Hi, I'd like us to build a benchtop pneumatic glue dispenser for two-part glue. The buyers are plants that assemble small sensors, and each runs it on one line, sets it up and maintains it with its own people. I expect 60 a year. The first housing is 58 x 38 mm and 23 high, with an 11 mm deep well that needs two spots at once, 34 mm apart on one left-right line. Other housings will be up to 70 mm high. So each spot must be settable over 60 mm sideways, the two may differ by 30 mm in height, and both together must shift 25 mm front to back. Spots should land within 1 mm.

The operator loads by hand and starts with a foot pedal. There's no cage, so nothing powered may press a hand with more than 140 N, the usual limit. Leave 35 mm free above the housing for loading, and take no more than 1.5 s for approach and retreat together. If air or power fails, the glue must stop and nothing may drop. Shot times and a part counter go on the front. The glue comes from the customer's two tanks at up to 0.4 MPa, through 6 mm hoses; hoses and glue hang up to 0.6 kg on each spot. Mix ratios run from 2:1 to 10:1. It has to take throw-away mixing nozzles with a Luer-lock hub, and no mixed glue may set inside the machine.

It gets a bench place 600 wide, 600 deep (plugs aside) and 750 high, with 0.6 MPa air and 230 V. One person should be able to carry it, so 20 kg at most. We're a small milling, turning and sheet-metal shop: no moulding or casting tools, and one fitter builds each machine.

---

## What the glue and the hand demand

Two demands shape the machine. Mixed glue may exist only in the throw-away nozzle, and an open head may never press harder than 140 N.

I estimate the moving head at 3.2 kg. With 1.2 kg of glue and hoses that is 43 N, at worst 167 mm in front of the lift's axis. The fault case is full shop pressure in the lift: 804 mm² x 0.6 MPa + 43 N = 525 N at the nozzles.

## Choices that set the layout

| Question | Option | At the brief's limits | Result |
|---|---|---|---|
| Two spots of mixed glue | One mixer, then a branch | The branch holds mixed glue, which sets | Out |
| | Two valves and a mixer for each spot | Four valves; the parts meet in the nozzle | Chosen |
| Spots 34 apart | Upright valve pairs side by side | A pair is 53 wide, so spots are at least 53 apart | Out |
| | Pairs that lean outward, 0 to 25° | Pivots 72 apart, tips 34 apart | Chosen |
| Housings of different height | Adjustable stop on a long cylinder | 50 + 70 - 23 = 97 stroke, and the end switches move | Out |
| | Wind the whole lift up and down | The stroke stays 50, or 80 for spots that differ by 30 in height | Chosen |
| Lift force | Small bore on full shop pressure | Bore 16 presses 121 + 43 = 164 N; bore 12 lifts only 51 N | Out |
| | Bore 32 on low pressure | 138 N up, 123 N down | Chosen |

## A lift that a hand can stop

The lift's regulator ends at 0.2 MPa, so a wrong setting can't exceed the limit. The rod side gives 691 mm² x 0.2 = 138 N. A preset reducer feeds the down stroke with 0.1 MPa: 80 N, or 123 N with the weight.

Two 14 mm hardened rods, 74 apart, guide the head. Each runs in two sintered bushes with centres 28 apart. With all the weight at the nozzles, each bush carries 43 x 167 / 2 / 28 = 128 N. At a friction of 0.1, four bushes resist with 51 N. Lifting therefore needs 94 N. A 25 bore with a 10 mm rod gives only 82 N at 0.2 MPa, which is why the bore is 32.

The cylinder's rod pulls through a T-head that floats 0.5 mm sideways, so the guide rods alone align the head. A pilot check valve traps the rod-side air if the supply fails.

## Setting two spots by hand

The lift rides on two 22 mm columns, 156 apart and tied by a bridge. An M12 screw with a handwheel moves it from -20 to +60. The thread's lead angle is about 3°, so it locks itself, and a lever clamps one column.

Four like screw slides, one across and one upright for each pair, give 71 mm of travel each. One frame, block and screw design covers all four. The cross bar slides 15 mm each way on its arm. A pin in an arc slot ends the lean.

## Valves that meter and shut

Each needle shuts on a 60° cone. A 12 mm piston opens it with 100 mm² x 0.5 MPa = 50 N, against 31 N of spring and about 11 N of seal friction. Without air, the spring shuts it with 25 N against 5 N of glue and the same friction.

Beyond the cone, a pin tapering 1:12 stays in the 2 mm orifice for the first 2 mm of lift. The stroke screw limits the lift and so sets the ratio. Its pitch is 0.5 and its head has ten ticks, or 0.05 mm a tick.

An open yoke separates air and glue, so a leak shows and drips out. A spring wedges the PTFE packing onto the needle and takes up wear.

In the tip block, hardener runs through a cannula and resin round it. The cannula ends 2 mm beyond the Luer cone, inside the nozzle.

## Pieces and how we make them

At 60 a year no piece pays for a mould or casting tool.

| Pieces | Material | Process and what it asks |
|---|---|---|
| Base, bridge, back plate, mount, column blocks, carriage, arm, manifold | Aluminium 6061-T6 | Milled; related bores in one set-up |
| Cross bar | Aluminium 6061-T6 | Sawn from extruded angle, then grooved and slotted |
| Legs, feet, stop post and extension, bush housings | Aluminium 6061-T6 | Turned |
| Columns | Steel C45 | Turned, ground, hard chromed |
| Guide rods | Hardened shaft steel | Cut from ground shafting; only the ends machined |
| Height screw; nut | Stainless 303; brass C360 | Turned |
| Slide frames and blocks, hangers, valve holders | Aluminium 6061-T6 | Milled |
| Slide rods; slide screws | Stainless 303; 304 | Ground bar; thread cut with a die head |
| Valve bodies, yokes, chambers, caps | Aluminium 6061-T6, anodised | Turned, flats and ports milled |
| Rod coupling, needles, seats, glands, lock rings, stroke screws | Stainless 303 | Turned |
| Pistons; packings | Brass C360; PTFE | Turned |
| Packing springs; return springs | Stainless 304; spring steel | Coiled, with closed ends |
| Nest, tip blocks | Acetal | Milled; ways drilled from outside and plugged |
| Post; control box; its floor doubler | Steel DC01, 2 mm; 1 mm; 3 mm | Laser-cut, post and box bent, painted |
| Post plates, filter strap | Mild steel S235 | Laser-cut, tapped |
| Two boards | FR4 | Etched and soldered |

Cylinder, solenoid valves, regulators, fittings, bushes, seals, knobs, displays, the foot pedal and the 24 V supply are bought, so the plant can find spares.

## Hoses that follow the head

The three solenoid valves ride on the lift's slider. Only two air tubes and two cables cross to it from the fixed post. Six clear tubes arch over the frame: two to the cylinder, four to Y splitters that serve the eight valve ports.

With power off, the solenoid valves' springs send air to shut the needles and raise the head. Mains wires run in a sleeve, and the case and frame are earthed.

## Build and service

1. Fit legs, nest, columns and the height screw's post to the base.
2. Build the slider aside, lower it over the columns, and add bridge and handwheel.
3. Hang the slides on the cross bar.
4. Build each valve pair, letting the tip block level both seats before the valve screws are tightened. Then hang the pairs.
5. Build the control box on its post and bolt the post down.
6. Run the tubes and aim the nozzles at a sample.

A nozzle changes with a turn of the fingers. One screw frees a valve pair from its hanger once its hoses and glue elbows are off.

## Verdicts and weak spots

| Target | Verdict |
|---|---|
| 140 N on a hand | Met in normal running: 138 N up, 123 N down. Missed if the lift's regulator or the reducer fails: 204 to 525 N, until relief valves are sized and fitted |
| Spots within 1 mm | To be tested. With a nozzle wound right down, bush play, with the rods' g6 tolerance, gives up to 0.057 / 48 x 328 = 0.39 mm, or 0.43 with the lift mounted 30 higher for the 80 stroke; the nest adds 0.15 |
| 60 mm sideways; 30 mm height difference; 25 mm front to back | Met: 71, 71 and 30. One pair moves inward only when the other is out of its way |
| Housings to 70 high | Met: 23 + 60 = 83 |
| 35 mm loading gap | Met on the first housing: 50 - 11 = 39 from the well's floor. Missed where the lower spot lies more than 50 - 35 = 15 below the housing's top: with spots 30 apart in height, the lower nozzle stops only 20 above the upper spot. An 80 stroke cylinder, mounted 30 higher because only 50 + 13 = 63 is free below its nose, must replace the 50: 80 - 30 - 11 = 39. It needs 2 x 80 / 1.5 = 107 mm/s and up to 60 more height, of 80 left |
| 1.5 s approach and retreat | To be tested; 1.0 s at 100 mm/s. The 80 stroke would take 1.6 s at that speed, so it must run at 107 or faster |
| Air or power failure | Met while the tubes hold: needles shut, head held or raised. How long the trapped air holds it against seal leakage is to be tested. Missed if the tube between check valve and cylinder comes off: the head sinks |
| Ratio 2:1 to 10:1 | To be tested by weighing each part's shot |
| No mixed glue inside | Met, but the cannula's end touches it and must be wiped at each nozzle change |
| Bench place | Met without the light curtain and the longer cylinder: under 500 wide with a pair wound right out, 531 deep, about 670 high over the hoses. The cylinder takes that to as much as 670 + 60 = 730 of 750, so it must be measured over the hoses with the lift wound right up. Whether the curtain fits in the 69 of depth left is open until the stopping time is measured. The supplies suffice: the needles need 0.5 of the 0.6 MPa, and the fused inlet takes 230 V |
| 20 kg | Met by estimate, 15.5 kg without the pedal and the changes named here; to be weighed with them |
| Pedal start, shot times, part counter | Met in layout: times and counter are on the front panel, but the controller's circuit and software aren't in the model yet. The machine itself has only a socket for the pedal, so a bought foot pedal, still to be added to the parts list, is packed with each one. Its contact closes while it is pressed, and its cable ends in a 2-pin GX16 plug |
| Luer-lock nozzles; glue at 0.4 MPa through 6 mm hoses | Met in fit; tightness to be tested |
| 60 a year | Met on tooling: no piece needs a mould or casting tool. Boards, springs, grinding, anodising, blackening, chrome and, without a paint shop, painting must be ordered outside. One fitter's hours for a machine aren't shown and must be timed on the first build |

These weak spots stay open:

- If the lift's regulator fails, the cylinder pulls up with as much as 415 N. If the reducer fails too, the head presses down with 525 N; if it fails alone, with 804 x 0.2 + 43 = 204 N. Relief valves sized for a failed part's full flow must hold the regulator's line to 0.2 MPa and the reducer's to (140 - 43) / 804 = 0.12 MPa. To keep the first shut, the regulator must be set between 0.2 and the 94 / 691 = 0.14 MPa that lifting needs; the second has only 0.02 to open in and rests on an estimated weight, so the force with a failed reducer must be measured. The lift's solenoid valve must be a type that shifts at 0.14 MPa, or take its pilot air from the needles' side.
- The pilot check valve sits on the solenoid valve, not on the cylinder. If the tube between them comes off, the head sinks, slowed only by the speed controller. The check valve must go into the cylinder's lower port, with a meter-out throttle, and be piloted from the down outlet ahead of the reducer; its opening at that low pressure has to be tested.
- The force limit says nothing about the pressure under a 2 mm nozzle tip. That needs its own risk assessment. A light curtain before the nest, with side shields, must open the stop circuit and so raise the head before a finger gets under a tip. Its distance depends on the measured stopping time and may cost bench depth.
- Away from the nozzles, some gaps can still catch a finger, and only the limited force protects it there. One is 13 mm, between the cylinder's nose and the rod's lock nut with the head up. Another is 15 mm, between the right slide and the box's front with the head wound high and the bar right back. Both must be covered, or opened to the 25 mm that ISO 13854 asks for a finger.
- The stop button shuts the needles and raises the head, but vents no air. The filter's shut-off does that. The risk assessment must settle whether the stop needs a dump valve too.
- One tick on the stroke screw is coarse: I estimate that it changes the flow by a tenth or more, so the setter works between ticks. If the weighed ratio can't be set that way, the screw needs a larger head with more ticks.

None of these changes is in the model that follows yet. Please don't release it for building until the relief valves, the lift's solenoid valve or pilot air for low pressure, the check valve's move, the light curtain, the cure for the finger gaps, the longer cylinder, the foot pedal and the controller's circuit and software are in.

design.py (build123d, millimetres) builds the pieces and their assembly, and ends with product, the parts list, where each made piece names the folder of its shop programs. Its other words: bodies: what moves as one, the first standing still; joins: how the copies of a body hold; joints: a tree, each at 0 in the pose drawn; stops: copies that meet at the end of a range; couples: gears, screws, belts and cables; springs: their two ends; cables: drawn only; order: each copy with the way it comes from, and how far; show: about six seconds of the product at work; yearly: how many are made in a year; spec: the ratings, loads, sizes and flows of such a product; drives: what moves each axis; tools: tool points with their payload. Part 1 of 4:

FILE: design.py
"""Benchtop two-component glue dispenser: an air cylinder lowers two pairs of needle valves onto the work."""

import math
from functools import cache

from build123d import *


UP, DOWN = (0, 0, 1), (0, 0, -1)
LEFT, RIGHT = (-1, 0, 0), (1, 0, 0)
FRONT, BACK = (0, -1, 0), (0, 1, 0)
ABOVE = (Align.CENTER, Align.CENTER, Align.MIN)
BELOW = (Align.CENTER, Align.CENTER, Align.MAX)
BOTH = (-1, 1)

# Threads and fits
PITCH = {2: 0.4, 3: 0.5, 4: 0.7, 5: 0.8, 6: 1, 8: 1.25, 10: 1.5, 12: 1.75}
CLEARANCE = {3: 3.4, 4: 4.5, 5: 5.5, 6: 6.6, 8: 9}
CAP_HEAD = {3: 5.5, 4: 7, 5: 8.5, 6: 10, 8: 13}  # ISO 4762
CAP_KEY = {3: 2.5, 4: 3, 5: 4, 6: 5, 8: 6}
SUNK_HEAD = 2.24  # ISO 10642, in diameters
G18, G18_PITCH = 9.73, 0.907  # G1/8, ISO 228
G14, G14_PITCH = 13.16, 1.337  # G1/4, ISO 228
PLAY = 0.05  # off the shaft in running and locating fits
END_PLAY = 0.1  # at each end of what turns or floats between two faces
LEAD = 0.5  # lead-in chamfer
DRILL_RISE = 0.5 / math.tan(math.radians(59))  # a drill's point, for each millimetre of diameter

# Base, feet and nest
BASE_W, BASE_D, BASE_T, BASE_R, BASE_EDGE = 300, 500, 8, 3, 0.8
DECK = 60  # top of the base
UNDER = DECK - BASE_T
FOOT_INSET = 24
FEET = [(i * (BASE_W / 2 - FOOT_INSET), j * (BASE_D / 2 - FOOT_INSET)) for i in BOTH for j in BOTH]
PAD_D, PAD_T = 36, 2
FOOT_D, FOOT_RIM, FOOT_H, FOOT_STUD, FOOT_THREAD = 43, 5, 16.5, 12, 10
LEG_D, LEG_L, LEG_TAP = 20, 32, 14
SOCKET_DEPTH = 2  # columns and stop post stand in shallow seats
NEST_X, NEST_Y = -22, -130
NEST_D, NEST_FLATS, NEST_H, NEST_POCKET, NEST_PLAY, NEST_RELIEF, NEST_EDGE = 100, 60, 22, 3, 0.3, 14, 1
NEST_SCREW_X, NEST_DOWEL_X, DOWEL_D, DOWEL_L = 38, 22, 5, 16
NEST_PIN_Y, NEST_PIN_L, DOWEL_GRIP = 25, 35, 0.02
WORK_L, WORK_W, WORK_H, WORK_R, WORK_WALL, WORK_WELL = 58, 38, 23, 15, 2.5, 11
WORK_BOSS_X, WORK_BOSS_D, WORK_SPIGOT_Z, WORK_SPIGOT_D, WORK_PORT_D = -6, 16, 10, 10, 16
WORK_SEAMS, WORK_SEAM = (9, 18), 0.7

# Columns, bridge and height screw
AXIS_X = -47  # the plane of the lift
COLUMN_Y, COLUMN_X, COLUMN_D = 102, 78, 22
COLUMN_PILOT_D, COLUMN_PILOT, COLUMN_STUD, COLUMN_THREAD = 14, 9, 22, 10
COLUMNS = [(AXIS_X + i * COLUMN_X, COLUMN_Y) for i in BOTH]
BRIDGE_Z, BRIDGE_L, BRIDGE_W, BRIDGE_T = 490, 192, 34, 10
COLUMN_L = BRIDGE_Z - DECK + SOCKET_DEPTH
THRUST_BORE, THRUST_D, THRUST_L, THRUST_FLANGE_D, THRUST_FLANGE = 10, 16, 10, 22, 3
HEIGHT_THREAD, HEIGHT_SCREW_L, HEIGHT_COLLAR, HEIGHT_STEM, HEIGHT_FLOAT = 12, 134.5, 36.5, 36, 0.5
HEIGHT_FLAT, HEIGHT_FLAT_Z, HEIGHT_FLAT_L = 4, 25, 8
HEIGHT_NUT_D, HEIGHT_NUT_L, HEIGHT_NUT_FLANGE_D, HEIGHT_NUT_FLANGE, HEIGHT_NUT_X, HEIGHT_NUT_FLATS = 18, 14, 38, 4, 14, 28
THRUST_Z = BRIDGE_Z - THRUST_FLANGE - HEIGHT_FLOAT
WHEEL_D, WHEEL_H, WHEEL_GRIP, WHEEL_HUB, WHEEL_SET, WHEEL_GAP = 63, 44, 13, 24, 10, 2
FOOTSTEP_BORE, FOOTSTEP_D, FOOTSTEP_L, FOOTSTEP_FLANGE_D, FOOTSTEP_FLANGE, END_WASHER_T = 8, 12, 8, 16, 2, 1.6  # ISO 2795
FOOTSTEP_Z = THRUST_Z - HEIGHT_SCREW_L - END_WASHER_T
STOP_D, STOP_JOINT, STOP_LOCK = 18, 123, 9  # the post between the columns
STOP_SPIGOT_D, STOP_SPIGOT, STOP_PLAY = 10, 16, 0.15
STOP_TOP = FOOTSTEP_Z - FOOTSTEP_FLANGE

# Slider: back plate, column blocks and cylinder mount
PLATE_W, PLATE_H, PLATE_T, PLATE_Y, PLATE_TOP = 196, 100, 12, 74, 376
PLATE_BACK = PLATE_Y + PLATE_T
ARC_R, ARC_W, ARC_HALF, ARC_CROWN = 72, 11, 30, 22
BLOCK_W, BLOCK_D, BLOCK_H = 40, 35, 60
BLOCK_BORE_Y = COLUMN_Y - PLATE_BACK
BLOCK_SCREWS = [(i * 16, z) for i in BOTH for z in (-16, -44)]
BLOCK_ENDS = [(UP, 0), (DOWN, -BLOCK_H)]
BLOCK_KEEPERS = [(-14, BLOCK_BORE_Y + j * 10.5) for j in BOTH]
LINER_D, LINER_L, LINER_FLANGE_D, LINER_FLANGE = 25, 20, 30, 1.5
LIFT_Y = 22  # the cylinder's axis, which leaves 25 of finger room before the handwheel
MOUNT_W, MOUNT_D, MOUNT_T, MOUNT_NOSE, MOUNT_CORNER = 110, 122, 20, 24, 3
MOUNT_TOP = PLATE_TOP + MOUNT_T
MOUNT_SCREWS = [-46, -24, 24, 46]
MOUNT_POCKET_W, MOUNT_POCKET_D, MOUNT_POCKET_R, MOUNT_POCKET_Y, MOUNT_POCKET = 84, 26, 8, 35, 14  # from below
REED_WAY, REED_WAY_D = (43, 71), 8

# Lift
STROKE = 50
CYLINDER_BORE, CYLINDER_D, CYLINDER_CAP_D, CYLINDER_CAP, CYLINDER_L, CYLINDER_SPIGOT = 32, 38, 41, 17, 150, 18
CYLINDER_NOSE_D, CYLINDER_NOSE, CYLINDER_TAIL_D, CYLINDER_TAIL = 24, 27, 22, 26
CYLINDER_PORT_R, CYLINDER_TURN, THROTTLE_SWIVEL = 19, 35, (0, 60)
PISTON_LOW = CYLINDER_CAP + CYLINDER_SPIGOT  # with the head down, the piston lies on the nose cap
CYLINDER_PISTON = CYLINDER_L - 2 * PISTON_LOW - STROKE
REED_D, REED_L, REED_X, REED_Y = 4, 22, 4, 22.6
REEDS_AT = [(i * REED_X, (CYLINDER_L + i * STROKE) / 2) for i in BOTH]  # at the piston's two end positions
REED_SCREW_D, REED_SCREW_L, REED_SCREW_Z, REED_LEAD = 2, 3, 19, 1.4
RAM_D, RAM_THREAD, RAM_PITCH, RAM_END, RAM_TIP_Z = 12, 10, 1.25, 22, 290
GUIDE_X, GUIDE_D, GUIDE_L = 37, 14, 196
GUIDE_BUSH_D, GUIDE_BUSH_L = 20, 20  # ISO 2795
HOUSING_D, HOUSING_HEAD_D, HOUSING_HEAD, HOUSING_SHANK, HOUSING_LIP = 25, 28, 17, 32, 1
CARRIAGE_Z, CARRIAGE_W, CARRIAGE_D, CARRIAGE_H, CARRIAGE_SET_Z = 248, 110, 32, 36, 28
COUPLING_D, COUPLING_L, COUPLING_HEAD_D, COUPLING_HEAD, COUPLING_FLATS, COUPLING_FLAT_L = 15, 53, 20, 5, 13, 10
ARM_W, ARM_T = 100, 8
ARM_SCREWS = [(i * 20, j * 10) for i in BOTH for j in BOTH]

# Cross bar and the four like screw slides
HEAD_X, BAR_Y = -32.5, -60
BAR_L, BAR_FOOT, BAR_H, BAR_T, BAR_GROOVE = 140, 50, 30, 6, 1
BAR_Z = CARRIAGE_Z - BAR_GROOVE
REACH, REACH_X, REACH_Y = 15, 42, -33
TRAVERSE_Z, TRAVERSE_X = 263, 57.5
SLIDE_L, SLIDE_W, SLIDE_H, SLIDE_WALL, SLIDE_AXIS = 112, 38, 22, 6, 14
SLIDE_GAP = SLIDE_L - 2 * SLIDE_WALL
SLIDE_ROD_D, SLIDE_ROD_Y, SLIDE_ROD_L = 8, 12, SLIDE_GAP - PLAY
SLIDE_MOUNTS = [(x, j * 5.5) for x in (-44, -12) for j in BOTH]  # on the half away from the knob
NUT_L, NUT_GAP, NUT_FACE, NUT_SIDE_LOCK = 28, 0.5, 23, 8  # the sliding block
NUT_HOLES = [(i * 5.5, j * 5.5) for i in BOTH for j in BOTH]
SCREW_D, SCREW_JOURNAL, SCREW_STEM, SCREW_FLAT, SCREW_FLAT_L = 6, 4.5, 11, 2.5, 9
CLIP_D, CLIP_OUT, CLIP_T = 5, 11, 0.7  # DIN 6799
CLIP_Z = SLIDE_GAP / 2 - END_PLAY - CLIP_T
RED_KNOB_D, RED_KNOB_NECK, RED_KNOB_H, RED_KNOB_GAP, RED_KNOB_SET = 17, 12, 20, 0.3, 5
HANGER_W, HANGER_T, HANGER_DROP, HANGER_HEAD = 20, 6, 58, 12
RISE_LOCK_D, RISE_LOCK_H, RISE_LOCK_RIM, RISE_LOCK_L = 12, 7.5, 2.5, 10  # DIN 464
SIDES = ("left", "right")
PIVOT_X, PIVOT_Z, TILT = (-62, 10), (208, 203), (-13, 7)  # as the two pairs are set
TILT_MOST = 25
TILT_PIN_D, TILT_PIN_L, TILT_PIN_R, TILT_SLOT_W, TILT_SLOT, WAVE_T = 4, 10, 25, 4.2, 4.5, 0.5

# Needle valve; heights run from the underside of its seat
VALVE_D, VALVE_FLAT, VALVE_X, VALVE_PIVOT = 22, 10, 15.5, 46
HOLDER_W, HOLDER_T, HOLDER_LOW, HOLDER_TOP, HOLDER_TAB, HOLDER_RIB_W, HOLDER_RIB = 44, 8, 56, 78, 20, 8.8, 6
VALVE_Y = BAR_Y - 2 * NUT_FACE - HANGER_T - HOLDER_T - VALVE_FLAT
VALVE_SCREWS = (62, 72)
VALVE_SCREW_HOLE, VALVE_SCREW_SEAT_D, VALVE_SCREW_SEAT = 5, 9, 4  # a valve floats half a pitch of the yoke's thread each way
BODY_SHOULDER, BODY_TOP, BORE_D, BORE_FLOOR, BORE_TOP = 85, 131, 12, 90.5, 112
YOKE_LOW, YOKE_TOP, WINDOW_W, WINDOW_H, WINDOW_R = 55, 79, 14, 17, 2.5
YOKE_THREAD, YOKE_GRIP, YOKE_RELIEF_D = 12, 5.5, 10.6
CHAMBER_TOP, BODY_NOSE = YOKE_LOW + YOKE_GRIP, YOKE_TOP - YOKE_GRIP
AIR_PORTS, AIR_FLAT = (93.5, 119), 12
FINE, FINE_PITCH = 8, 0.75  # thread of glands and seat
GLAND_DEPTH, GLAND_TAP, GLAND_NOSE, GLAND_HEAD_Z, GLAND_L, GLAND_D, GLAND_FLATS = 6, 5.3, 1.4, 6.5, 9.5, 10, 8
SEAL_D, SEAL_ROOM, SEAL_CORD, TAP_LEAD = 6.5, 2, 1.5, 1.5
CHAMBER_LOW, CHAMBER_STEP, CHAMBER_SHOULDER, CHAMBER_D, CHAMBER_COLLAR_D = 8, 40, 49, 17, 20
CHAMBER_BORE, CHAMBER_ROOF, CHAMBER_FLATS, CHAMBER_FLAT_LOW = 5.5, 38, 15, 18
GLUE_PORT, GLUE_ELBOW_H = 32, 14
GLUE_THREAD, GLUE_PITCH, GLUE_TAP, GLUE_DRILL, GLUE_ENTERS = 8, 1, 5.5, 7.2, 4  # for an M8 x 1 taper stud, DIN 158, with a turn to aim it
PACKING_Z, PACKING_L, PACKING_TAPER, PACKING_LAND, PACKING_GRIP = 42.5, 5, 3.2, 1, 0.07
PACKING_LIP, PACKING_WEDGE, PACKING_MOUTH = 4.4, 5, 5.8  # diameters on its seat's cone
RING_D, RING_T = 20, 4
RING_GROOVES, RING_GROOVE_W, RING_GROOVE = 4, 3.2, 1.7  # for a hook spanner DIN 1810 A 16-20
SEAT_D = 11
SEAT_FLATS, SEAT_FLAT_L, SEAT_NECK_D, SEAT_SEAL_D = 9, 6.5, 6.8, 9.2
SEAT_TOP, SEAT_MOUTH, SEAT_ANGLE, SEAT_BORE, ORIFICE, ORIFICE_Z = 21, 3.6, 60, 2.4, 2, 10
SEAT_RISE = 0.5 / math.tan(math.radians(SEAT_ANGLE / 2))  # for each millimetre of diameter
PACKING_FLOOR = PACKING_Z + (PACKING_MOUTH - PACKING_LIP) * SEAT_RISE
SPIGOT_D, SPIGOT_L, SPIGOT_STEP, SPIGOT_ROOT_D, SPIGOT_LOCK, SPIGOT_GROOVE = 6.5, 8, 5.3, 4.4, 3, 1.3
SPIGOT_NOSE_D, SPIGOT_SEAL_D, SPIGOT_SEAL, SPIGOT_SEAL_ROOM = 5.5, 4, 6.75, 1.3  # for an O-ring 4 x 1
NEEDLE_D, NEEDLE_LIFT = 4, 2.5
METER_D, METER_L, METER_TAPER = ORIFICE - PLAY, 2, 1 / 12  # the metering pin at its point
NEEDLE_THREAD, NEEDLE_END, NEEDLE_PILOT, TOMMY_D, TOMMY_Z = 3, 5, 2, 1.5, 97
NEEDLE_TIP = SEAT_TOP - (SEAT_MOUTH - METER_D) * SEAT_RISE - METER_L
NEEDLE_WAY = NEEDLE_D + 0.1
PISTON_Z, PISTON_T, PISTON_L, PISTON_STEM_D, PISTON_GROOVE_D = 100, 6, 14, 6.5, 9.5
PISTON_FLATS, PISTON_FLAT_L = 5.5, 5
NEEDLE_SHOULDER = PISTON_Z + NEEDLE_PILOT - NEEDLE_TIP  # from its point
CAP_THREAD, CAP_SPIGOT, CAP_T, CAP_SEAL_D, CAP_NECK_D, CAP_FLATS = 14, 7.5, 3, 14.8, 12.4, 18
STROKE_THREAD, STROKE_PITCH, STROKE_L, STROKE_HEAD_D, STROKE_HEAD = 5, 0.5, 24, 10, 4
STROKE_NOSE, STROKE_TAP, SPRING_SEAT_T = 13.5, 7.3, 0.8
STROKE_TICKS, CAP_MARK, TICK_W, TICK = (10, 3, 5), (1, 6, 9), 0.5, 0.2  # count, inner and outer radius; 0.05 of lift a tick
SPRING_SEAT_Z = BODY_TOP - CAP_SPIGOT - SPRING_SEAT_T
# Without air, 25 N shut the needle against 5 N of glue and about 11 N of seal friction.
RETURN_SPRING = dict(wire=1, outer=9.5, active_coils=7, free_length=27.5, fitted_length=SPRING_SEAT_Z - PISTON_Z - PISTON_T)
# 24 N wedge the packing's lip on to the needle and take up its wear: over 2 MPa on the needle, against 0.4 MPa of glue.
PACKING_SPRING = dict(wire=0.9, outer=6.2, active_coils=4, free_length=9.5, fitted_length=CHAMBER_TOP - GLAND_DEPTH - PACKING_Z - PACKING_L)
TIP_L, TIP_FRONT, TIP_H, TIP_BOSS_D, TIP_BOSS, TIP_NECK_D, TIP_NECK = 41, 6, 12, 9, 8, 10.5, 4
TIP_LOW = -TIP_BOSS - TIP_H
TIP_OUTLET = TIP_LOW - TIP_NECK
TIP_BACK, TIP_SOCKET, TIP_LEAD_D, TIP_BORE, TIP_STEP = 9.5, 9, 6.3, 5.6, 5.5
TIP_LOCK_L, TIP_LOCK_POINT = 6, 0.7  # ISO 4027
TIP_WAY, TIP_WAY_END, TIP_DROP, TIP_DROP_X, TIP_PLUG_L, TIP_PLUG_HEAD = 2.5, 1.5, 2, 13.8, 6, 5.6
TIP_WAYS = [(-1, -16), (1, -11.5)]  # side and height: resin, hardener
TIP_WELL, TIP_TAP, TIP_SEAL_D, TIP_SEAL_ROOM = 9, 7.5, 8.5, 0.75
CANNULA_D, CANNULA_BORE, CANNULA_L, CANNULA_TOP, CANNULA_GRIP = 2.11, 1.4, 25, -12.2, 0.08  # needle tube 14 G, heavy wall
CANNULA_LEAD_D = 3
ADAPTER_D, ADAPTER_BODY, ADAPTER_FLATS = 9.6, 3, 9
ADAPTER_THREAD, ADAPTER_STUD, ADAPTER_BORE = 6, 6, 2.9
LUER_TIP, LUER_MOUTH, LUER_TAPER, LUER_L, LUER_PROUD, LUER_THREAD, LUER_PITCH = 4, 4.3, 0.06, 8, 2.1, 7.8, 2.5  # Luer lock, ISO 80369-7
LUER_END, LUER_GRIP = -ADAPTER_BODY - LUER_L, 0.02
NOZZLE_TOP, NOZZLE_L = TIP_OUTLET + LUER_END + (LUER_MOUTH - LUER_TIP + LUER_GRIP) / LUER_TAPER, 33.5
NOZZLE_HUB, NOZZLE_LUG_W, NOZZLE_LUG = 6.2, 3.4, 1
GLUE_SWIVEL = (-45, 45)  # left pair, right pair
AIR_SWIVEL = ((-25, -17), (-23, -3))  # lower and upper elbows of each pair

# Push-in fittings
TUBE, FITTING_D, FITTING_HEX, ELBOW_H, ELBOW_REACH, TUBE_IN = 6, 12.4, 4, 13, 17, 11
SWIVEL_D, SWIVEL_TOP = 7, 8
STRAIGHT_L, BANJO_H, BANJO_REACH, WYE_L, WYE_X = 18, 11, 22, 38, 6.5
WYES_AT = [((-155, -150, 469), -5), ((-152, -135, 472), -8), ((-41, -150, 478), -35), ((-37, -135, 479), -35)]  # inlet and lean

# The arch of clear tubes
LOOP_WAYS = [[(-154, -143, 470), (-154, -124, 504), (-142, -50, 564), (-152, 30, 590)], [(-39, -143, 478), (-65, -115, 516), (-115, -42, 566), (-152, 30, 590)]]
BUNDLE_WAY = [(-133, -20, 575), (-152, 30, 590), (-181, 120, 593), (-184, 185, 568), (-147, 222, 470), (-108, 238, 405), (-60, 232, 350)]
LOOP_TWISTS, REAR_TIE = ((35, 65), (0, 50)), 8
LIFT_DROPS = [[(-98, 256, 410), (-52, 262, 352)], [(-95, 246, 416), (-50, 250, 372)]]
LIFT_WAYS = [[(-48, -14, 470), (-71, -24, 516), (-111, -16, 561)], [(-96, -12, 567)]]

# Manifold, solenoid valves, and the lift's pilot check valve and reducer
MANIFOLD_W, MANIFOLD_T, MANIFOLD_H, MANIFOLD_SCREW_X = 76, 18, 84, 28
MANIFOLD_Y = LIFT_Y - MOUNT_NOSE + MOUNT_D
SPOOL_Z, EXHAUST_Z, PORT_D, GALLERY_D = 344, 16, 5, 8.8
STATIONS = (-22, 0, 22)  # left pair, right pair, lift
SOLENOID_W, SOLENOID_T, SOLENOID_L, GASKET_T = 18, 27, 60, 1
SOLENOID_SCREWS = [(-5, -25), (5, 25)]
OUTLETS, COIL_LEAD = (-9.5, 9.5), (0, 41, -76)
CHECK_D, CHECK_L, CHECK_SWIVEL, REDUCER_D, REDUCER_L = 15, 38, -110, 14, 40
STRIP_X, STRIP_Z, STRIP_WAYS, STRIP_PITCH, STRIP_SCREW_X, STRIP_H, STRIP_T = 46, -73, 4, 6, 6, 16, 12  # one each side of the coils
COIL_CABLE, REED_CABLE, WIRE, TAG_T = 5, 3, 2.2, 0.75
P_CLIP_Z, P_CLIP_T, P_CLIP_SCREW_X = -93, 1.2, 7.5
STRIP_CABLES = (COIL_CABLE, REED_CABLE)  # left strip, right strip
P_CLIP_X = STRIP_X + (STRIP_WAYS - 1) * STRIP_PITCH / 2  # each cable is clipped below its strip's outer way

# Post and regulators
POST_X, POST_Y, POST_W, POST_D, POST_H, POST_T, POST_R = 120, 83, 60, 50, 308, 2, 2
POST_PLATE_T = 6
POST_SCREWS = [(i * 18, POST_D / 2 + 1 + j * 14) for i in BOTH for j in BOTH]
GAUGE_X, GAUGE_Z, GAUGE_D, GAUGE_DEPTH, GAUGE_NECK, GAUGE_HOLE = 5, (83, 217), 41, 24, 8, 21
DIAL_Z = GAUGE_NECK + GAUGE_DEPTH - 4
REGULATOR_W, BONNET_D, BONNET_L, BONNET_HOLE = 36, 28, 12, 28.5
KNOB_CATCH = 14
BONNET_X = POST_W / 2 - POST_T - GAUGE_X
FILTER_Y, FILTER_Z = 112, sum(GAUGE_Z) / 2  # behind the post, where a hand reaches its tee
FILTER_W, FILTER_D, FILTER_SCREW_Z, STRAP_Y, STRAP_H, STRAP_T = 40, 34, 10, 25, 40, 3
STRAP_L = FILTER_Y + FILTER_D - STRAP_Y
FILTER_SCREWS = [(STRAP_L - FILTER_D / 2, k * FILTER_SCREW_Z) for k in BOTH]  # on the strap

# Control box; u runs from its left side, v down from its top
BOX_W, BOX_H, BOX_D, BOX_Y = 132, 188, 300, -30
BOX_X, BOX_Z = POST_X - BOX_W / 2, DECK + POST_H
SHEET, BEND_R, FLANGE, CLINCH_AT, CLINCH_HOLE, LIP_INSET = 1, 1, 15, 9.5, 4.2, 18
CASE_HOLE = 3.8  # for M3, wide enough for the scatter of the bends
DOUBLER_W, DOUBLER_D, DOUBLER_T = 124, 84, 3
FOLD = SHEET + BEND_R
CLINCH_U, CLINCH_V = (25, 105), (30, BOX_H - 30)
ROW = [26.5 + 28.5 * k for k in range(6)]
FILE = [57 + 20.5 * k for k in range(4)]
DIGIT_PITCH, DIGIT_W, DIGIT_H, DIGIT_T, DIGIT_PINS = 12.7, 12.6, 19, 8, 5  # 0.56 inch digit, such as LTS-6980HR
DIGIT_PLAY = 0.8  # the windows pass stock digits
COUNTER_AT, COUNTER_DIGITS = (87.5, ROW[0]), 5
TIMERS_AT, TIMER_DIGITS = [(24.5, v) for v in ROW[1:4]], 2
LAMPS_AT = [(FILE[0] + 14.2 * k, ROW[1]) for k in range(5)]
POTS_AT = [(FILE[0], ROW[2]), (FILE[0], ROW[3])] + [(u, ROW[4]) for u in FILE]
POT_PIN_Y, POT_PIN_PITCH, POT_LUG_X, POT_SHAFT, POT_FLAT_L = 7.5, 2.5, 4.8, 15, 7  # upright 9 mm type, such as RD901F
POT_PIN_HOLE, POT_LUG_SLOT, TOGGLE_PIN_PITCH, TOGGLE_PIN_HOLE, PIN_L = 1.1, (1.3, 2.2), 4.7, 1.8, 3.5  # in the board
POT_PINS, POT_LUGS = [(k * POT_PIN_PITCH, POT_PIN_Y) for k in (1, 0, -1)], [(i * POT_LUG_X, 0) for i in BOTH]
TOGGLE_PINS = [(0, k * TOGGLE_PIN_PITCH) for k in (-1, 0, 1)]
TOGGLES_AT = [(u, v) for v in ROW[2:4] for u in FILE[1:]] + [(u, ROW[5]) for u in FILE[2:]]
MAINS_AT, HALT_AT = (FILE[0], ROW[5]), (FILE[1], ROW[5])
TAB_L, MAINS_CASE, MAINS_TABS = 7, (19, 29, 20), [(x, y) for y in (10, -4) for x in (5, -5)]
HALT_BEHIND, HALT_TABS, DISPLAY_PIN_Y = 17, [(-2.5, 0), (2.5, 0)], 7.62
RECEPTACLE_L, SLEEVE_D, SLEEVE_L, SLEEVE_Y, SLEEVE_CLIPS = 18, 7, 70, 48, (72, 109)  # on the mains wires
BOARD_T, BOARD_GAP, BOARD_HOLE = 1.6, 10, 3.2
DISPLAY_OUTLINE = [(6, 8), (125, 8), (125, 179), (90, 179), (90, 151), (72, 151), (72, 147), (6, 147)]
DISPLAY_STUDS = [(12, 14), (120, 41), (12, 141), (45, 41)]
DISPLAY_HEADER = (26, 129)
CONTROLLER_L, CONTROLLER_W, CONTROLLER_AT = 120, 80, (72, 78)  # on the left wall
CONTROLLER_STUDS = [(x, y) for x in (5, CONTROLLER_L - 5) for y in (5, CONTROLLER_W - 5)]
CONTROLLER_HEADER = (8, 40)
PLUGS = {"stop": (22, 7), "coils": (42, 7), "reeds": (64, 7), "pedal": (83, 7), "supply": (100, 7)}
PLUG_H, PLUG_PITCH, HEADER_H = 10, 2.5, 13
PLUG_WIRE = 1.6  # AWG 22, for JST XH crimp contacts
PSU_L, PSU_W, PSU_H, PSU_STEP, PSU_PITCH, PSU_AT = 99, 82, 30, 17, 9.5, (60, 232)
PSU_HOLES = [(-26, 0), (29, 0)]
PSU_TERMINALS = [((PSU_L - PSU_STEP) / 2, (k - 2) * PSU_PITCH, 17) for k in range(5)]  # +24 V, 0 V, earth, N, L
GLANDS_AT, GLAND_HOLE = [(116, 65), (112, 194)], 12.2
INLET_AT, INLET_CUT, INLET_SCREW_X = (80, 95), (27.5, 31.5), 18
INLET_BEHIND, INLET_TABS = 20, [(-7, 3), (7, 3), (0, 7)]  # L, N, earth
PEDAL_AT, PEDAL_HOLE, PEDAL_PIN_X, PEDAL_PIN_L, EARTH_AT = (32, 60), 16.2, 3.5, 12, (80, 155)
SHELL_EARTH_AT, FRONT_EARTH_AT, LID_EARTH_AT, STUD_FLANGE = (235, 140), (40, 168), (250, 94), 0.8
EARTH_TAG_ANGLES = (100, 60, -20, 20, 145)  # toward inlet, power supply, shell, front panel and lid
BOND_WASHER_T, BOND_TAG_ANGLE = 0.7, -120
VENTS = [(170 + 12 * k, z) for k in range(9) for z in (35, 150)]
VENT_L, VENT_W = 30, 3


def at(point, way=UP, x=None):
    """The place at a point with its z along way."""
    return Plane(point, x_dir=x, z_dir=way).location


def on(way, *points):
    """Places on a face that looks along way."""
    return Locations(*[at(p, way) for p in points])


def section(*corners):
    """Half section of a turned piece, from corners (diameter, z) or (diameter, z, chamfer)."""
    spots, points = [Vector(c[0] / 2, c[1]) for c in corners], []
    for k, corner in enumerate(corners):
        here, near = spots[k], (spots[k - 1], spots[(k + 1) % len(spots)])
        points += [here + (p - here).normalized() * corner[2] for p in near] if len(corner) > 2 else [here]
    return Plane.XZ * Face(Wire.make_polygon(points))


def core(d, pitch=None):
    """Tap drill."""
    return round(d - (pitch or PITCH[d]) + 0.001, 1)


def hole(d, depth):
    Cylinder(d / 2, depth, align=BELOW, mode=Mode.SUBTRACT)


def drilled(d, depth):
    """A blind hole that ends in the drill's point."""
    add(Solid.revolve(section((0, 0), (d, 0), (d, -depth), (0, -depth - d * DRILL_RISE)), 360, Axis.Z), mode=Mode.SUBTRACT)


def tapped(d, depth, pitch=None):
    """A blind thread, drilled deeper for the tap's lead."""
    drilled(core(d, pitch), depth + 2.5 * (pitch or PITCH[d]))
    hole(d, depth)


def bore(d, depth, lead=LEAD):
    """A hole with a chamfered mouth."""
    hole(d, depth)
    Cone(d / 2, d / 2 + lead, lead, align=BELOW, mode=Mode.SUBTRACT)


def countersunk(d, depth):
    bore(CLEARANCE[d], depth, (SUNK_HEAD * d - CLEARANCE[d]) / 2)


def counterbored(d, depth):
    hole(CLEARANCE[d], depth)
    hole(CAP_HEAD[d] + 1.5, d + 0.5)


def rod(d, z0, z1, mode=Mode.ADD):
    with Locations((0, 0, z0)):
        Cylinder(d / 2, z1 - z0, align=ABOVE, mode=mode)


def hexagon(flats, z0, z1, mode=Mode.ADD):
    corners = [Vector(flats / math.sqrt(3), 0, z0).rotate(Axis.Z, 60 * k) for k in range(6)]
    add(Solid.extrude(Face(Wire.make_polygon(corners)), (0, 0, z1 - z0)), mode=mode)


def flats(across, z0, z1, sides=BOTH):
    """Spanner or set-screw flats that face along y."""
    with Locations(*[(0, j * (across / 2 + 5), z0) for j in sides]):
        Box(30, 10, z1 - z0, align=ABOVE, mode=Mode.SUBTRACT)


def flutes(d, count, size, z0, z1):
    with PolarLocations(d / 2 + size / 5, count, 180 / count):
        rod(size, z0, z1, Mode.SUBTRACT)


def ticks(count, inner, outer, z):
    """Radial V grooves in a face that looks up."""
    with BuildSketch(Plane.XY.offset(z), mode=Mode.PRIVATE) as lines:
        with PolarLocations((inner + outer) / 2, count):
            SlotCenterToCenter(outer - inner, TICK_W)
    extrude(lines.sketch, amount=-TICK, taper=45, mode=Mode.SUBTRACT)


# ---------------------------------------------------------------- frame


def make_base_plate():
    with BuildPart() as plate:
        with BuildSketch():
            RectangleRounded(BASE_W, BASE_D, BASE_R)
        extrude(amount=-BASE_T)
        chamfer(plate.edges().group_by(Axis.Z)[-1], BASE_EDGE)
        with Locations(*FEET):
            countersunk(6, BASE_T)
        with Locations(*COLUMNS):
            bore(COLUMN_D, SOCKET_DEPTH)
            hole(CLEARANCE[8], BASE_T)
        with Locations((AXIS_X, COLUMN_Y)):
            bore(STOP_D, SOCKET_DEPTH)
            hole(CLEARANCE[8], BASE_T)
        with Locations(*[(POST_X + x, POST_Y + y) for x, y in POST_SCREWS]):
            hole(CLEARANCE[6], BASE_T)
        with Locations(*[(NEST_X + i * NEST_SCREW_X, NEST_Y) for i in BOTH]):
            hole(CLEARANCE[5], BASE_T)
        with Locations(*[(NEST_X + i * NEST_DOWEL_X, NEST_Y) for i in BOTH]):
            bore(DOWEL_D - DOWEL_GRIP, BASE_T)
    return plate.part


def make_foot():
    top, relief = FOOT_H + FOOT_STUD, FOOT_H + 2.5
    with BuildPart() as foot:
        revolve(section((0, 0), (FOOT_D, 0, 1), (FOOT_D, FOOT_RIM), (LEG_D + 1, FOOT_H), (7.8, FOOT_H), (7.8, relief),
                        (FOOT_THREAD, relief), (FOOT_THREAD, top, 1), (0, top)), Axis.Z)
    return foot.part


def make_leg():
    with BuildPart() as leg:
        revolve(section((core(6), 0), (LEG_D, 0, LEAD), (LEG_D, LEG_L, LEAD), (core(6), LEG_L)), Axis.Z)
        with on(UP, (0, 0, LEG_L)):
            hole(6, LEG_TAP)
        with on(DOWN, (0, 0, 0)):
            tapped(FOOT_THREAD, FOOT_STUD)
    return leg.part


def make_nest():
    with BuildPart() as nest:
        with BuildSketch():
            Circle(NEST_D / 2)
            Rectangle(NEST_D + 2, NEST_FLATS, mode=Mode.INTERSECT)
        extrude(amount=NEST_H)
        with BuildSketch(Plane.XY.offset(NEST_H)):
            RectangleRounded(WORK_L + NEST_PLAY, WORK_W + NEST_PLAY, WORK_R)
            with Locations((WORK_BOSS_X, -NEST_FLATS / 2)):  # relief for the work's front port
                Rectangle(NEST_RELIEF, NEST_FLATS / 2)
        extrude(amount=-NEST_POCKET, mode=Mode.SUBTRACT)
        chamfer(nest.edges().group_by(Axis.Z)[-1], NEST_EDGE)
        with on(DOWN, *[(i * NEST_SCREW_X, 0, 0) for i in BOTH]):
            tapped(5, 14)
        with on(DOWN, *[(i * NEST_DOWEL_X, 0, 0) for i in BOTH]):
            drilled(DOWEL_D + 0.1, 10)
            bore(DOWEL_D + 0.1, 1)
        with on(DOWN, (-WORK_BOSS_X, NEST_PIN_Y, 0)):  # its pin stands where the port of a reversed work would lie
            bore(DOWEL_D - DOWEL_GRIP, NEST_H)
    return nest.part


def make_column():
    d, pilot, top = COLUMN_D - PLAY, COLUMN_L + COLUMN_PILOT, COLUMN_L + COLUMN_STUD
    with BuildPart() as column:
        revolve(section((0, 0), (d, 0, LEAD), (d, COLUMN_L, 1), (COLUMN_PILOT_D - PLAY, COLUMN_L), (COLUMN_PILOT_D - PLAY, pilot, LEAD),
                        (7.8, pilot), (7.8, pilot + 2.5), (COLUMN_THREAD, pilot + 2.5), (COLUMN_THREAD, top, 1), (0, top)), Axis.Z)
        with on(DOWN, (0, 0, 0)):
            tapped(8, 16)
    return column.part


def make_bridge():
    with BuildPart() as bridge:
        Box(BRIDGE_L, BRIDGE_W, BRIDGE_T, align=ABOVE)
        chamfer(bridge.edges().filter_by(Axis.Z), 2)
        with on(DOWN, *[(i * COLUMN_X, 0, 0) for i in BOTH]):
            bore(COLUMN_PILOT_D, BRIDGE_T)
        with on(DOWN, (0, 0, 0)):
            bore(THRUST_D, BRIDGE_T)
    return bridge.part


def make_height_screw():
    """It stands on its lower shoulder; its collar, whose top is z = 0, keeps it from lifting through the bridge."""
    stem, relief = THRUST_BORE - PLAY, -HEIGHT_COLLAR - 4
    journal, foot = FOOTSTEP_BORE - PLAY, -HEIGHT_SCREW_L - FOOTSTEP_L
    with BuildPart() as screw:
        revolve(section((0, foot), (journal, foot, LEAD), (journal, -HEIGHT_SCREW_L), (HEIGHT_THREAD, -HEIGHT_SCREW_L, 0.8), (HEIGHT_THREAD, relief),
                        (9.5, relief), (9.5, -HEIGHT_COLLAR), (THRUST_D, -HEIGHT_COLLAR), (THRUST_D, 0), (stem, 0), (stem, HEIGHT_STEM, LEAD),
                        (0, HEIGHT_STEM)), Axis.Z)
        flats(2 * HEIGHT_FLAT, HEIGHT_FLAT_Z - HEIGHT_FLAT_L / 2, HEIGHT_FLAT_Z + HEIGHT_FLAT_L / 2, [1])
    return screw.part


def make_height_nut():
    with BuildPart() as nut:
        revolve(section((HEIGHT_THREAD, -HEIGHT_NUT_FLANGE), (HEIGHT_NUT_FLANGE_D, -HEIGHT_NUT_FLANGE), (HEIGHT_NUT_FLANGE_D, 0),
                        (HEIGHT_NUT_D - PLAY, 0), (HEIGHT_NUT_D - PLAY, HEIGHT_NUT_L, LEAD), (HEIGHT_THREAD, HEIGHT_NUT_L)), Axis.Z)
        with Locations(*[(i * HEIGHT_NUT_X, 0) for i in BOTH]):
            hole(CLEARANCE[4], HEIGHT_NUT_FLANGE)
        flats(HEIGHT_NUT_FLATS, -HEIGHT_NUT_FLANGE, 0)
    return nut.part


def make_stop_post():
    length = STOP_JOINT - DECK + SOCKET_DEPTH
    with BuildPart() as post:
        revolve(section((0, 0), (STOP_D - 0.2, 0, LEAD), (STOP_D - 0.2, 3), (STOP_D, 3), (STOP_D, length), (0, length)), Axis.Z)
        with on(DOWN, (0, 0, 0)):
            tapped(8, 16)
        with on(UP, (0, 0, length)):
            drilled(STOP_SPIGOT_D, STOP_SPIGOT + 1)
            bore(STOP_SPIGOT_D, 1)
        with on(RIGHT, (STOP_D / 2, 0, length - STOP_LOCK)):
            hole(4, STOP_D / 2)
    return post.part


def make_stop_extension():
    """Carries the height screw, and with it the slider, in a footstep bush; the slider's travel ends on it."""
    length, spigot = STOP_TOP - STOP_JOINT, STOP_SPIGOT_D - STOP_PLAY
    with BuildPart() as extension:
        revolve(section((0, -STOP_SPIGOT), (spigot, -STOP_SPIGOT, LEAD), (spigot, 0), (STOP_D, 0), (STOP_D, length, LEAD), (0, length)), Axis.Z)
        with on(UP, (0, 0, length)):
            drilled(FOOTSTEP_D - 0.2, FOOTSTEP_L + 1)
            bore(FOOTSTEP_D, FOOTSTEP_L)
    return extension.part


# ---------------------------------------------------------------- slider and lift


def make_back_plate():
    """The middle of its upper front edge is the origin. The arc slot is for a swivelling head; with this upright one it stays empty."""
    with BuildPart() as plate:
        with BuildSketch(Plane.XZ):
            Rectangle(PLATE_W, PLATE_H, align=(Align.CENTER, Align.MAX))
            with BuildLine(mode=Mode.PRIVATE):
                arc = CenterArc((0, -ARC_CROWN - ARC_R), ARC_R, 90 - ARC_HALF, 2 * ARC_HALF)
            SlotArc(arc, ARC_W, mode=Mode.SUBTRACT)
        extrude(amount=-PLATE_T)
        with Locations(*[(x, PLATE_T / 2) for x in MOUNT_SCREWS]):
            tapped(5, 12)
        with on(BACK, *[(i * COLUMN_X + x, PLATE_T, z) for i in BOTH for x, z in BLOCK_SCREWS]):
            tapped(4, 7)
        with on(BACK, *[(i * STRIP_X + j * STRIP_SCREW_X, PLATE_T, STRIP_Z) for i in BOTH for j in BOTH],
                *[(i * (P_CLIP_X + P_CLIP_SCREW_X), PLATE_T, P_CLIP_Z) for i in BOTH]):
            tapped(3, 7)
    return plate.part


def make_column_block():
    with BuildPart() as block:
        Box(BLOCK_W, BLOCK_D, BLOCK_H, align=(Align.CENTER, Align.MIN, Align.MAX))
        for way, z in BLOCK_ENDS:
            with on(way, (0, BLOCK_BORE_Y, z)):
                bore(LINER_D, BLOCK_H)
            with on(way, *[(x, y, z) for x, y in BLOCK_KEEPERS]):
                tapped(4, 8)
        with on(BACK, *[(x, BLOCK_D, z) for x, z in BLOCK_SCREWS]):
            hole(CLEARANCE[4], BLOCK_D)
        with on(BACK, (0, BLOCK_D, -BLOCK_H / 2)):  # for the clamping lever
            hole(6, BLOCK_D - BLOCK_BORE_Y)
    return block.part


def mount_pocket():
    """The floor of the pocket that lightens the cylinder mount."""
    with BuildSketch(Plane.XY.offset(MOUNT_POCKET - MOUNT_T), mode=Mode.PRIVATE) as pocket:
        with Locations((0, MOUNT_POCKET_Y)):
            RectangleRounded(MOUNT_POCKET_W, MOUNT_POCKET_D, MOUNT_POCKET_R)
    return pocket.sketch


def make_cylinder_mount():
    """The cylinder's axis meets its top at the origin."""
    with BuildPart() as mount:
        with Locations((0, -MOUNT_NOSE)):
            Box(MOUNT_W, MOUNT_D, MOUNT_T, align=(Align.CENTER, Align.MIN, Align.MAX))
        chamfer(mount.edges().filter_by(Axis.Z), MOUNT_CORNER)
        extrude(mount_pocket(), amount=MOUNT_POCKET, dir=DOWN, mode=Mode.SUBTRACT)
        bore(CYLINDER_NOSE_D + 0.2, MOUNT_T)
        with Locations(*[(i * GUIDE_X, 0) for i in BOTH]):
            bore(HOUSING_D, MOUNT_T)
        with Locations(*[(x, PLATE_Y + PLATE_T / 2 - LIFT_Y) for x in MOUNT_SCREWS]):
            counterbored(5, MOUNT_T)
        with Locations(REED_WAY):
            bore(REED_WAY_D, MOUNT_T)
        with on(DOWN, (0, COLUMN_Y - LIFT_Y, -MOUNT_T)):
            bore(HEIGHT_NUT_D, MOUNT_T)
        with on(DOWN, *[(i * HEIGHT_NUT_X, COLUMN_Y - LIFT_Y, -MOUNT_T) for i in BOTH]):
            tapped(4, 9.5)
        with on(BACK, *[(i * MANIFOLD_SCREW_X, MOUNT_D - MOUNT_NOSE, -MOUNT_T / 2) for i in BOTH]):
            tapped(5, 9)
    return mount.part


def make_bush_housing():
    """Slips into the mount, and lines itself up with its rod."""
    shank, seat, lip = HOUSING_D - PLAY, GUIDE_BUSH_D, HOUSING_HEAD - HOUSING_LIP
    groove = -MOUNT_T - 1.3  # DIN 471, 25 x 1.2
    with BuildPart() as housing:
        revolve(section((seat, -HOUSING_SHANK, LEAD), (HOUSING_D - 0.2, -HOUSING_SHANK, LEAD), (HOUSING_D - 0.2, groove), (23.9, groove),
                        (23.9, -MOUNT_T), (shank, -MOUNT_T), (shank, 0), (HOUSING_HEAD_D, 0), (HOUSING_HEAD_D, HOUSING_HEAD, LEAD),
                        (GUIDE_D + 1, HOUSING_HEAD), (GUIDE_D + 1, lip), (seat, lip)), Axis.Z)
    return housing.part


def make_guide_rod():
    with BuildPart() as guide:
        revolve(section((0, 0), (GUIDE_D, 0, LEAD), (GUIDE_D, GUIDE_L, 1), (0, GUIDE_L)), Axis.Z)  # ground shafting, g6
        with on(DOWN, (0, 0, 0)):
            tapped(6, 14)
    return guide.part


def make_rod_coupling():
    """Its head floats between carriage and arm."""
    head = COUPLING_HEAD - 2 * END_PLAY
    with BuildPart() as coupling:
        revolve(section((0, 0), (COUPLING_HEAD_D, 0, LEAD), (COUPLING_HEAD_D, head), (COUPLING_D, head), (COUPLING_D, COUPLING_L, LEAD), (0, COUPLING_L)), Axis.Z)
        with on(UP, (0, 0, COUPLING_L)):
            tapped(RAM_THREAD, 14, RAM_PITCH)
        flats(COUPLING_FLATS, COUPLING_L - COUPLING_FLAT_L, COUPLING_L)
    return coupling.part


def make_carriage():
    with BuildPart() as carriage:
        Box(CARRIAGE_W, CARRIAGE_D, CARRIAGE_H, align=ABOVE)
        chamfer(carriage.edges().filter_by(Axis.Z), 2)
        with on(DOWN, *[(i * GUIDE_X, 0, 0) for i in BOTH]):
            bore(GUIDE_D + 0.03, CARRIAGE_H)
        with on(DOWN, (0, 0, 0)):
            hole(COUPLING_D + 1, CARRIAGE_H)
            bore(COUPLING_HEAD_D + 1, COUPLING_HEAD)
        with on(DOWN, *[(x, y, 0) for x, y in ARM_SCREWS]):
            tapped(5, 10)
        with on(FRONT, *[(i * GUIDE_X, -CARRIAGE_D / 2, CARRIAGE_SET_Z) for i in BOTH]):
            hole(8, CARRIAGE_D / 2)
    return carriage.part


def make_arm():
    with BuildPart() as arm:
        with Locations((0, CARRIAGE_D / 2)):
            Box(ARM_W, LIFT_Y + CARRIAGE_D / 2 - BAR_Y - REACH - 1, ARM_T, align=(Align.CENTER, Align.MAX, Align.MAX))
        chamfer(arm.edges().filter_by(Axis.Z), 2)
        with Locations(*ARM_SCREWS):
            hole(CLEARANCE[5], ARM_T)
        with Locations(*[(i * GUIDE_X, 0) for i in BOTH]):
            hole(CLEARANCE[6], ARM_T)
        with Locations(*[(i * REACH_X, REACH_Y - LIFT_Y) for i in BOTH]):
            hole(5, ARM_T)
    return arm.part


def make_cross_bar():
    """An angle whose grooved foot slides on the arm. It ends 31 short of the control box's side, so that it can catch no finger there."""
    with BuildPart() as bar:
        with BuildSketch(Plane.YZ):
            Rectangle(BAR_FOOT, BAR_T, align=Align.MIN)
            Rectangle(BAR_T, BAR_H, align=Align.MIN)
        extrude(amount=BAR_L / 2, both=True)
        with Locations((0, BAR_FOOT / 2)):
            Box(ARM_W + 0.2, BAR_FOOT, BAR_GROOVE, align=ABOVE, mode=Mode.SUBTRACT)
        with BuildSketch():
            with Locations(*[(i * REACH_X, REACH_Y - BAR_Y) for i in BOTH]):
                SlotOverall(2 * REACH + 5, CLEARANCE[5], rotation=90)
        extrude(amount=BAR_T, mode=Mode.SUBTRACT)
        with on(FRONT, *[(HEAD_X - AXIS_X + i * (TRAVERSE_X + x), 0, TRAVERSE_Z - BAR_Z + y) for i in BOTH for x, y in SLIDE_MOUNTS]):
            hole(CLEARANCE[4], BAR_T)
    return bar.part


def make_manifold():
    """Three stations; the pressure gallery is split between the needles' and the lift's air. The spools' middle is z = 0."""
    top, middle = MOUNT_TOP - SPOOL_Z, MANIFOLD_T / 2
    with BuildPart() as manifold:
        with Locations((0, 0, top)):
            Box(MANIFOLD_W, MANIFOLD_T, MANIFOLD_H, align=(Align.CENTER, Align.MIN, Align.MAX))
        for i, z, last in ((-1, -EXHAUST_Z, STATIONS[2]), (-1, EXHAUST_Z, STATIONS[2]), (-1, 0, STATIONS[1]), (1, 0, STATIONS[2])):
            with on((i, 0, 0), (i * MANIFOLD_W / 2, middle, z)):
                drilled(GALLERY_D, MANIFOLD_W / 2 - i * last + 3)
                hole(G18, 8)
        with on(BACK, *[(x, MANIFOLD_T, z) for x in STATIONS for z in (-EXHAUST_Z, 0, EXHAUST_Z)]):
            hole(PORT_D, middle)
        with on(BACK, *[(x + dx, MANIFOLD_T, z) for x in STATIONS for dx, z in SOLENOID_SCREWS]):
            tapped(3, 8)
        with on(BACK, *[(i * MANIFOLD_SCREW_X, MANIFOLD_T, top - MOUNT_T / 2) for i in BOTH]):
            counterbored(5, MANIFOLD_T)
    return manifold.part


# ---------------------------------------------------------------- screw slides: travel along x, knob at +x


def make_slide_frame():
    """The rods find their spacing from the block before their screws are tightened."""
    with BuildPart() as frame:
        Box(SLIDE_L, SLIDE_W, SLIDE_H, align=ABOVE)
        with Locations((0, 0, SLIDE_WALL)):
            Box(SLIDE_GAP, SLIDE_W, SLIDE_H, align=ABOVE, mode=Mode.SUBTRACT)
            with Locations(*SLIDE_MOUNTS):
                hole(4, SLIDE_WALL)
            with Locations(*NUT_HOLES):
                countersunk(3, SLIDE_WALL)
        for i, journal in ((-1, SCREW_JOURNAL), (1, SCREW_D + 0.1)):
            with on((i, 0, 0), *[(i * SLIDE_L / 2, j * SLIDE_ROD_Y, SLIDE_AXIS) for j in BOTH]):
                counterbored(3, SLIDE_WALL)
            with on((i, 0, 0), (i * SLIDE_L / 2, 0, SLIDE_AXIS)):
                bore(journal, SLIDE_WALL, 0.3)
    return frame.part


def make_slide_block():
    with BuildPart() as block:
        with Locations((0, 0, NUT_FACE)):
            Box(NUT_L, SLIDE_W, NUT_FACE - SLIDE_WALL - NUT_GAP, align=BELOW)
            with Locations(*NUT_HOLES):
                tapped(3, 7)
            with Locations(*[(0, j * SLIDE_ROD_Y) for j in BOTH]):  # gib screw of an upright slide, either way up
                hole(3, NUT_FACE - SLIDE_AXIS)
        with on(RIGHT, *[(NUT_L / 2, j * SLIDE_ROD_Y, SLIDE_AXIS) for j in BOTH]):
            bore(SLIDE_ROD_D, NUT_L, 0.3)
        with on(RIGHT, (NUT_L / 2, 0, SLIDE_AXIS)):
            bore(SCREW_D, NUT_L, 0.3)
        with on(BACK, (NUT_SIDE_LOCK, SLIDE_W / 2, SLIDE_AXIS)):  # lock screw
            hole(3, SLIDE_W / 2 - SLIDE_ROD_Y)
    return block.part


def make_slide_rod():
    d, end = SLIDE_ROD_D - PLAY, SLIDE_ROD_L / 2
    with BuildPart() as guide:
        revolve(section((0, -end), (d, -end, 0.3), (d, end, 0.3), (0, end)), Axis.Z)
        for k in BOTH:
            with on((0, 0, k), (0, 0, k * end)):
                tapped(3, 7)
    return guide.part

def make_slide_screw():
    """Held between the frame's walls by its shoulder and an E-clip. The frame's middle is z = 0."""
    journal, shoulder, top = SCREW_JOURNAL - 0.1, END_PLAY - SLIDE_GAP / 2, SLIDE_L / 2 + SCREW_STEM
    with BuildPart() as screw:
        revolve(section((0, -SLIDE_L / 2), (journal, -SLIDE_L / 2, 0.3), (journal, shoulder), (SCREW_D, shoulder, 0.3), (SCREW_D, CLIP_Z - PLAY),
                        (CLIP_D, CLIP_Z - PLAY), (CLIP_D, CLIP_Z + CLIP_T), (SCREW_D, CLIP_Z + CLIP_T), (SCREW_D, top, LEAD), (0, top)), Axis.Z)
        flats(2 * SCREW_FLAT, top - SCREW_FLAT_L, top, [1])
    return screw.part


def make_hanger():
    """The tilt pivot is the origin."""
    with BuildPart() as hanger:
        with BuildSketch():
            Rectangle(HANGER_W, HANGER_DROP + HANGER_HEAD, align=(Align.CENTER, Align.MIN))
            Circle(HANGER_W / 2)
        extrude(amount=-HANGER_T)
        hole(5, HANGER_T)
        with PolarLocations(TILT_PIN_R, 2, 90 - TILT_MOST / 2, TILT_MOST, endpoint=True):  # the stop pin takes the outer one
            bore(TILT_PIN_D - DOWEL_GRIP, HANGER_T, 0.3)
        with Locations(*[(x, HANGER_DROP + y) for x, y in NUT_HOLES]):
            countersunk(3, HANGER_T)
    return hanger.part


def tilt_slot():
    """The floor of the slot in the holder's back, whose ends stop the tilt."""
    with BuildSketch(Plane.XY.offset(TILT_SLOT - HOLDER_T), mode=Mode.PRIVATE) as slot:
        with BuildLine(mode=Mode.PRIVATE):
            arc = CenterArc((0, 0), TILT_PIN_R, 90 - TILT_MOST / 2, TILT_MOST)
        SlotArc(arc, TILT_SLOT_W)
    return slot.sketch


def make_valve_holder():
    """The tilt pivot is the origin; the valves lie on z = 0, either side of the rib.

    A chamber's height changes as its inlet is aimed, so the valves float on their screws until the tip block has levelled both seats."""
    low, top = HOLDER_LOW - VALVE_PIVOT, HOLDER_TOP - VALVE_PIVOT
    with BuildPart() as holder:
        with BuildSketch() as outline:
            with Locations((0, low)):
                Rectangle(HOLDER_W, top - low, align=(Align.CENTER, Align.MIN))
            Rectangle(HOLDER_TAB, low, align=(Align.CENTER, Align.MIN))
            fillet(outline.vertices().filter_by_position(Axis.Y, low, top), 3.5)
            Circle(HOLDER_TAB / 2)
        extrude(amount=-HOLDER_T)
        with BuildSketch():
            Rectangle(HOLDER_RIB_W, top, align=(Align.CENTER, Align.MIN))
            Circle(HOLDER_RIB_W / 2)
        extrude(amount=HOLDER_RIB)
        extrude(tilt_slot(), amount=TILT_SLOT, dir=DOWN, mode=Mode.SUBTRACT)
        with on(UP, (0, 0, HOLDER_RIB)):
            bore(5.2, HOLDER_RIB + HOLDER_T, 0.3)
        with on(DOWN, *[(i * VALVE_X, z - VALVE_PIVOT, -HOLDER_T) for i in BOTH for z in VALVE_SCREWS]):
            hole(VALVE_SCREW_HOLE, HOLDER_T)
            hole(VALVE_SCREW_SEAT_D, VALVE_SCREW_SEAT)
    return holder.part


# ---------------------------------------------------------------- needle valve


def gland_seat():
    """The thread for a gland."""
    hole(FINE, GLAND_TAP)
    hole(core(FINE, FINE_PITCH), GLAND_DEPTH)


def make_valve_body():
    """The bore is relieved above the piston's way, so that its seal passes the upper port unhurt."""
    seal, thread_end, relief = BODY_TOP - SEAL_ROOM, BODY_TOP - CAP_SPIGOT - TAP_LEAD, YOKE_TOP + RING_T
    with BuildPart() as body:
        revolve(section((NEEDLE_WAY, BODY_NOSE), (YOKE_THREAD, BODY_NOSE, 0.7), (YOKE_THREAD, relief), (YOKE_RELIEF_D, relief), (YOKE_RELIEF_D, BODY_SHOULDER),
                        (VALVE_D, BODY_SHOULDER, LEAD), (VALVE_D, BODY_TOP, LEAD), (CAP_SEAL_D, BODY_TOP, 0.3), (CAP_SEAL_D, seal),
                        (CAP_THREAD, seal), (CAP_THREAD, thread_end), (core(CAP_THREAD, 1), thread_end), (core(CAP_THREAD, 1), BORE_TOP + 1.5),
                        (BORE_D, BORE_TOP), (BORE_D, BORE_FLOOR), (NEEDLE_WAY, BORE_FLOOR)), Axis.Z)
        with on(DOWN, (0, 0, BODY_NOSE)):
            gland_seat()
            hole(SEAL_D, GLAND_DEPTH + SEAL_ROOM)
        for z in AIR_PORTS:
            flats(2 * VALVE_FLAT, z - AIR_FLAT / 2, z + AIR_FLAT / 2, [-1])
        with on(FRONT, *[(0, -VALVE_FLAT, z) for z in AIR_PORTS]):
            hole(5, VALVE_FLAT)
    return body.part


def yoke_window():
    """The floor of the yoke's window, on the valve's axis."""
    with BuildSketch(Plane.XZ, mode=Mode.PRIVATE) as window:
        with Locations((0, (YOKE_LOW + YOKE_TOP) / 2)):
            RectangleRounded(WINDOW_W, WINDOW_H, WINDOW_R)
    return window.sketch


def make_valve_yoke():
    """Holds body and chamber in line on one thread; its window keeps leaking glue out of the air side."""
    with BuildPart() as yoke:
        revolve(section((YOKE_THREAD, YOKE_LOW), (VALVE_D, YOKE_LOW, LEAD), (VALVE_D, YOKE_TOP, LEAD), (YOKE_THREAD, YOKE_TOP)), Axis.Z)
        extrude(yoke_window(), amount=VALVE_D, dir=FRONT, mode=Mode.SUBTRACT)
        flats(2 * VALVE_FLAT, YOKE_LOW, YOKE_TOP, [1])
        with on(BACK, *[(0, VALVE_FLAT, z) for z in VALVE_SCREWS]):
            hole(4, VALVE_FLAT)
    return yoke.part


def make_fluid_chamber():
    relief = YOKE_LOW - RING_T
    with BuildPart() as chamber:
        revolve(section((NEEDLE_WAY, CHAMBER_LOW), (CHAMBER_D, CHAMBER_LOW, 2), (CHAMBER_D, CHAMBER_STEP), (CHAMBER_COLLAR_D, CHAMBER_STEP + 1.5),
                        (CHAMBER_COLLAR_D, CHAMBER_SHOULDER, LEAD), (YOKE_RELIEF_D, CHAMBER_SHOULDER), (YOKE_RELIEF_D, relief), (YOKE_THREAD, relief),
                        (YOKE_THREAD, CHAMBER_TOP, 0.7), (NEEDLE_WAY, CHAMBER_TOP)), Axis.Z)
        with on(UP, (0, 0, CHAMBER_TOP)):
            gland_seat()
            hole(SEAL_D, CHAMBER_TOP - PACKING_FLOOR)
        with on(UP, (0, 0, PACKING_FLOOR)):  # the packing's seat
            Cone(0, PACKING_MOUTH / 2, PACKING_MOUTH * SEAT_RISE, align=BELOW, mode=Mode.SUBTRACT)
        with on(DOWN, (0, 0, CHAMBER_LOW)):
            bore(SEAT_SEAL_D, SEAL_ROOM, 0.3)
            tapped(FINE, SEAT_TOP - CHAMBER_LOW + 1, FINE_PITCH)
            drilled(CHAMBER_BORE, CHAMBER_ROOF - CHAMBER_LOW)
        flats(CHAMBER_FLATS, CHAMBER_FLAT_LOW, CHAMBER_ROOF)
        with on(FRONT, (0, -CHAMBER_FLATS / 2, GLUE_PORT)):  # glue inlet
            bore(GLUE_THREAD, GLUE_TAP, 0.2)
            hole(core(GLUE_THREAD, GLUE_PITCH), GLUE_DRILL)
    return chamber.part
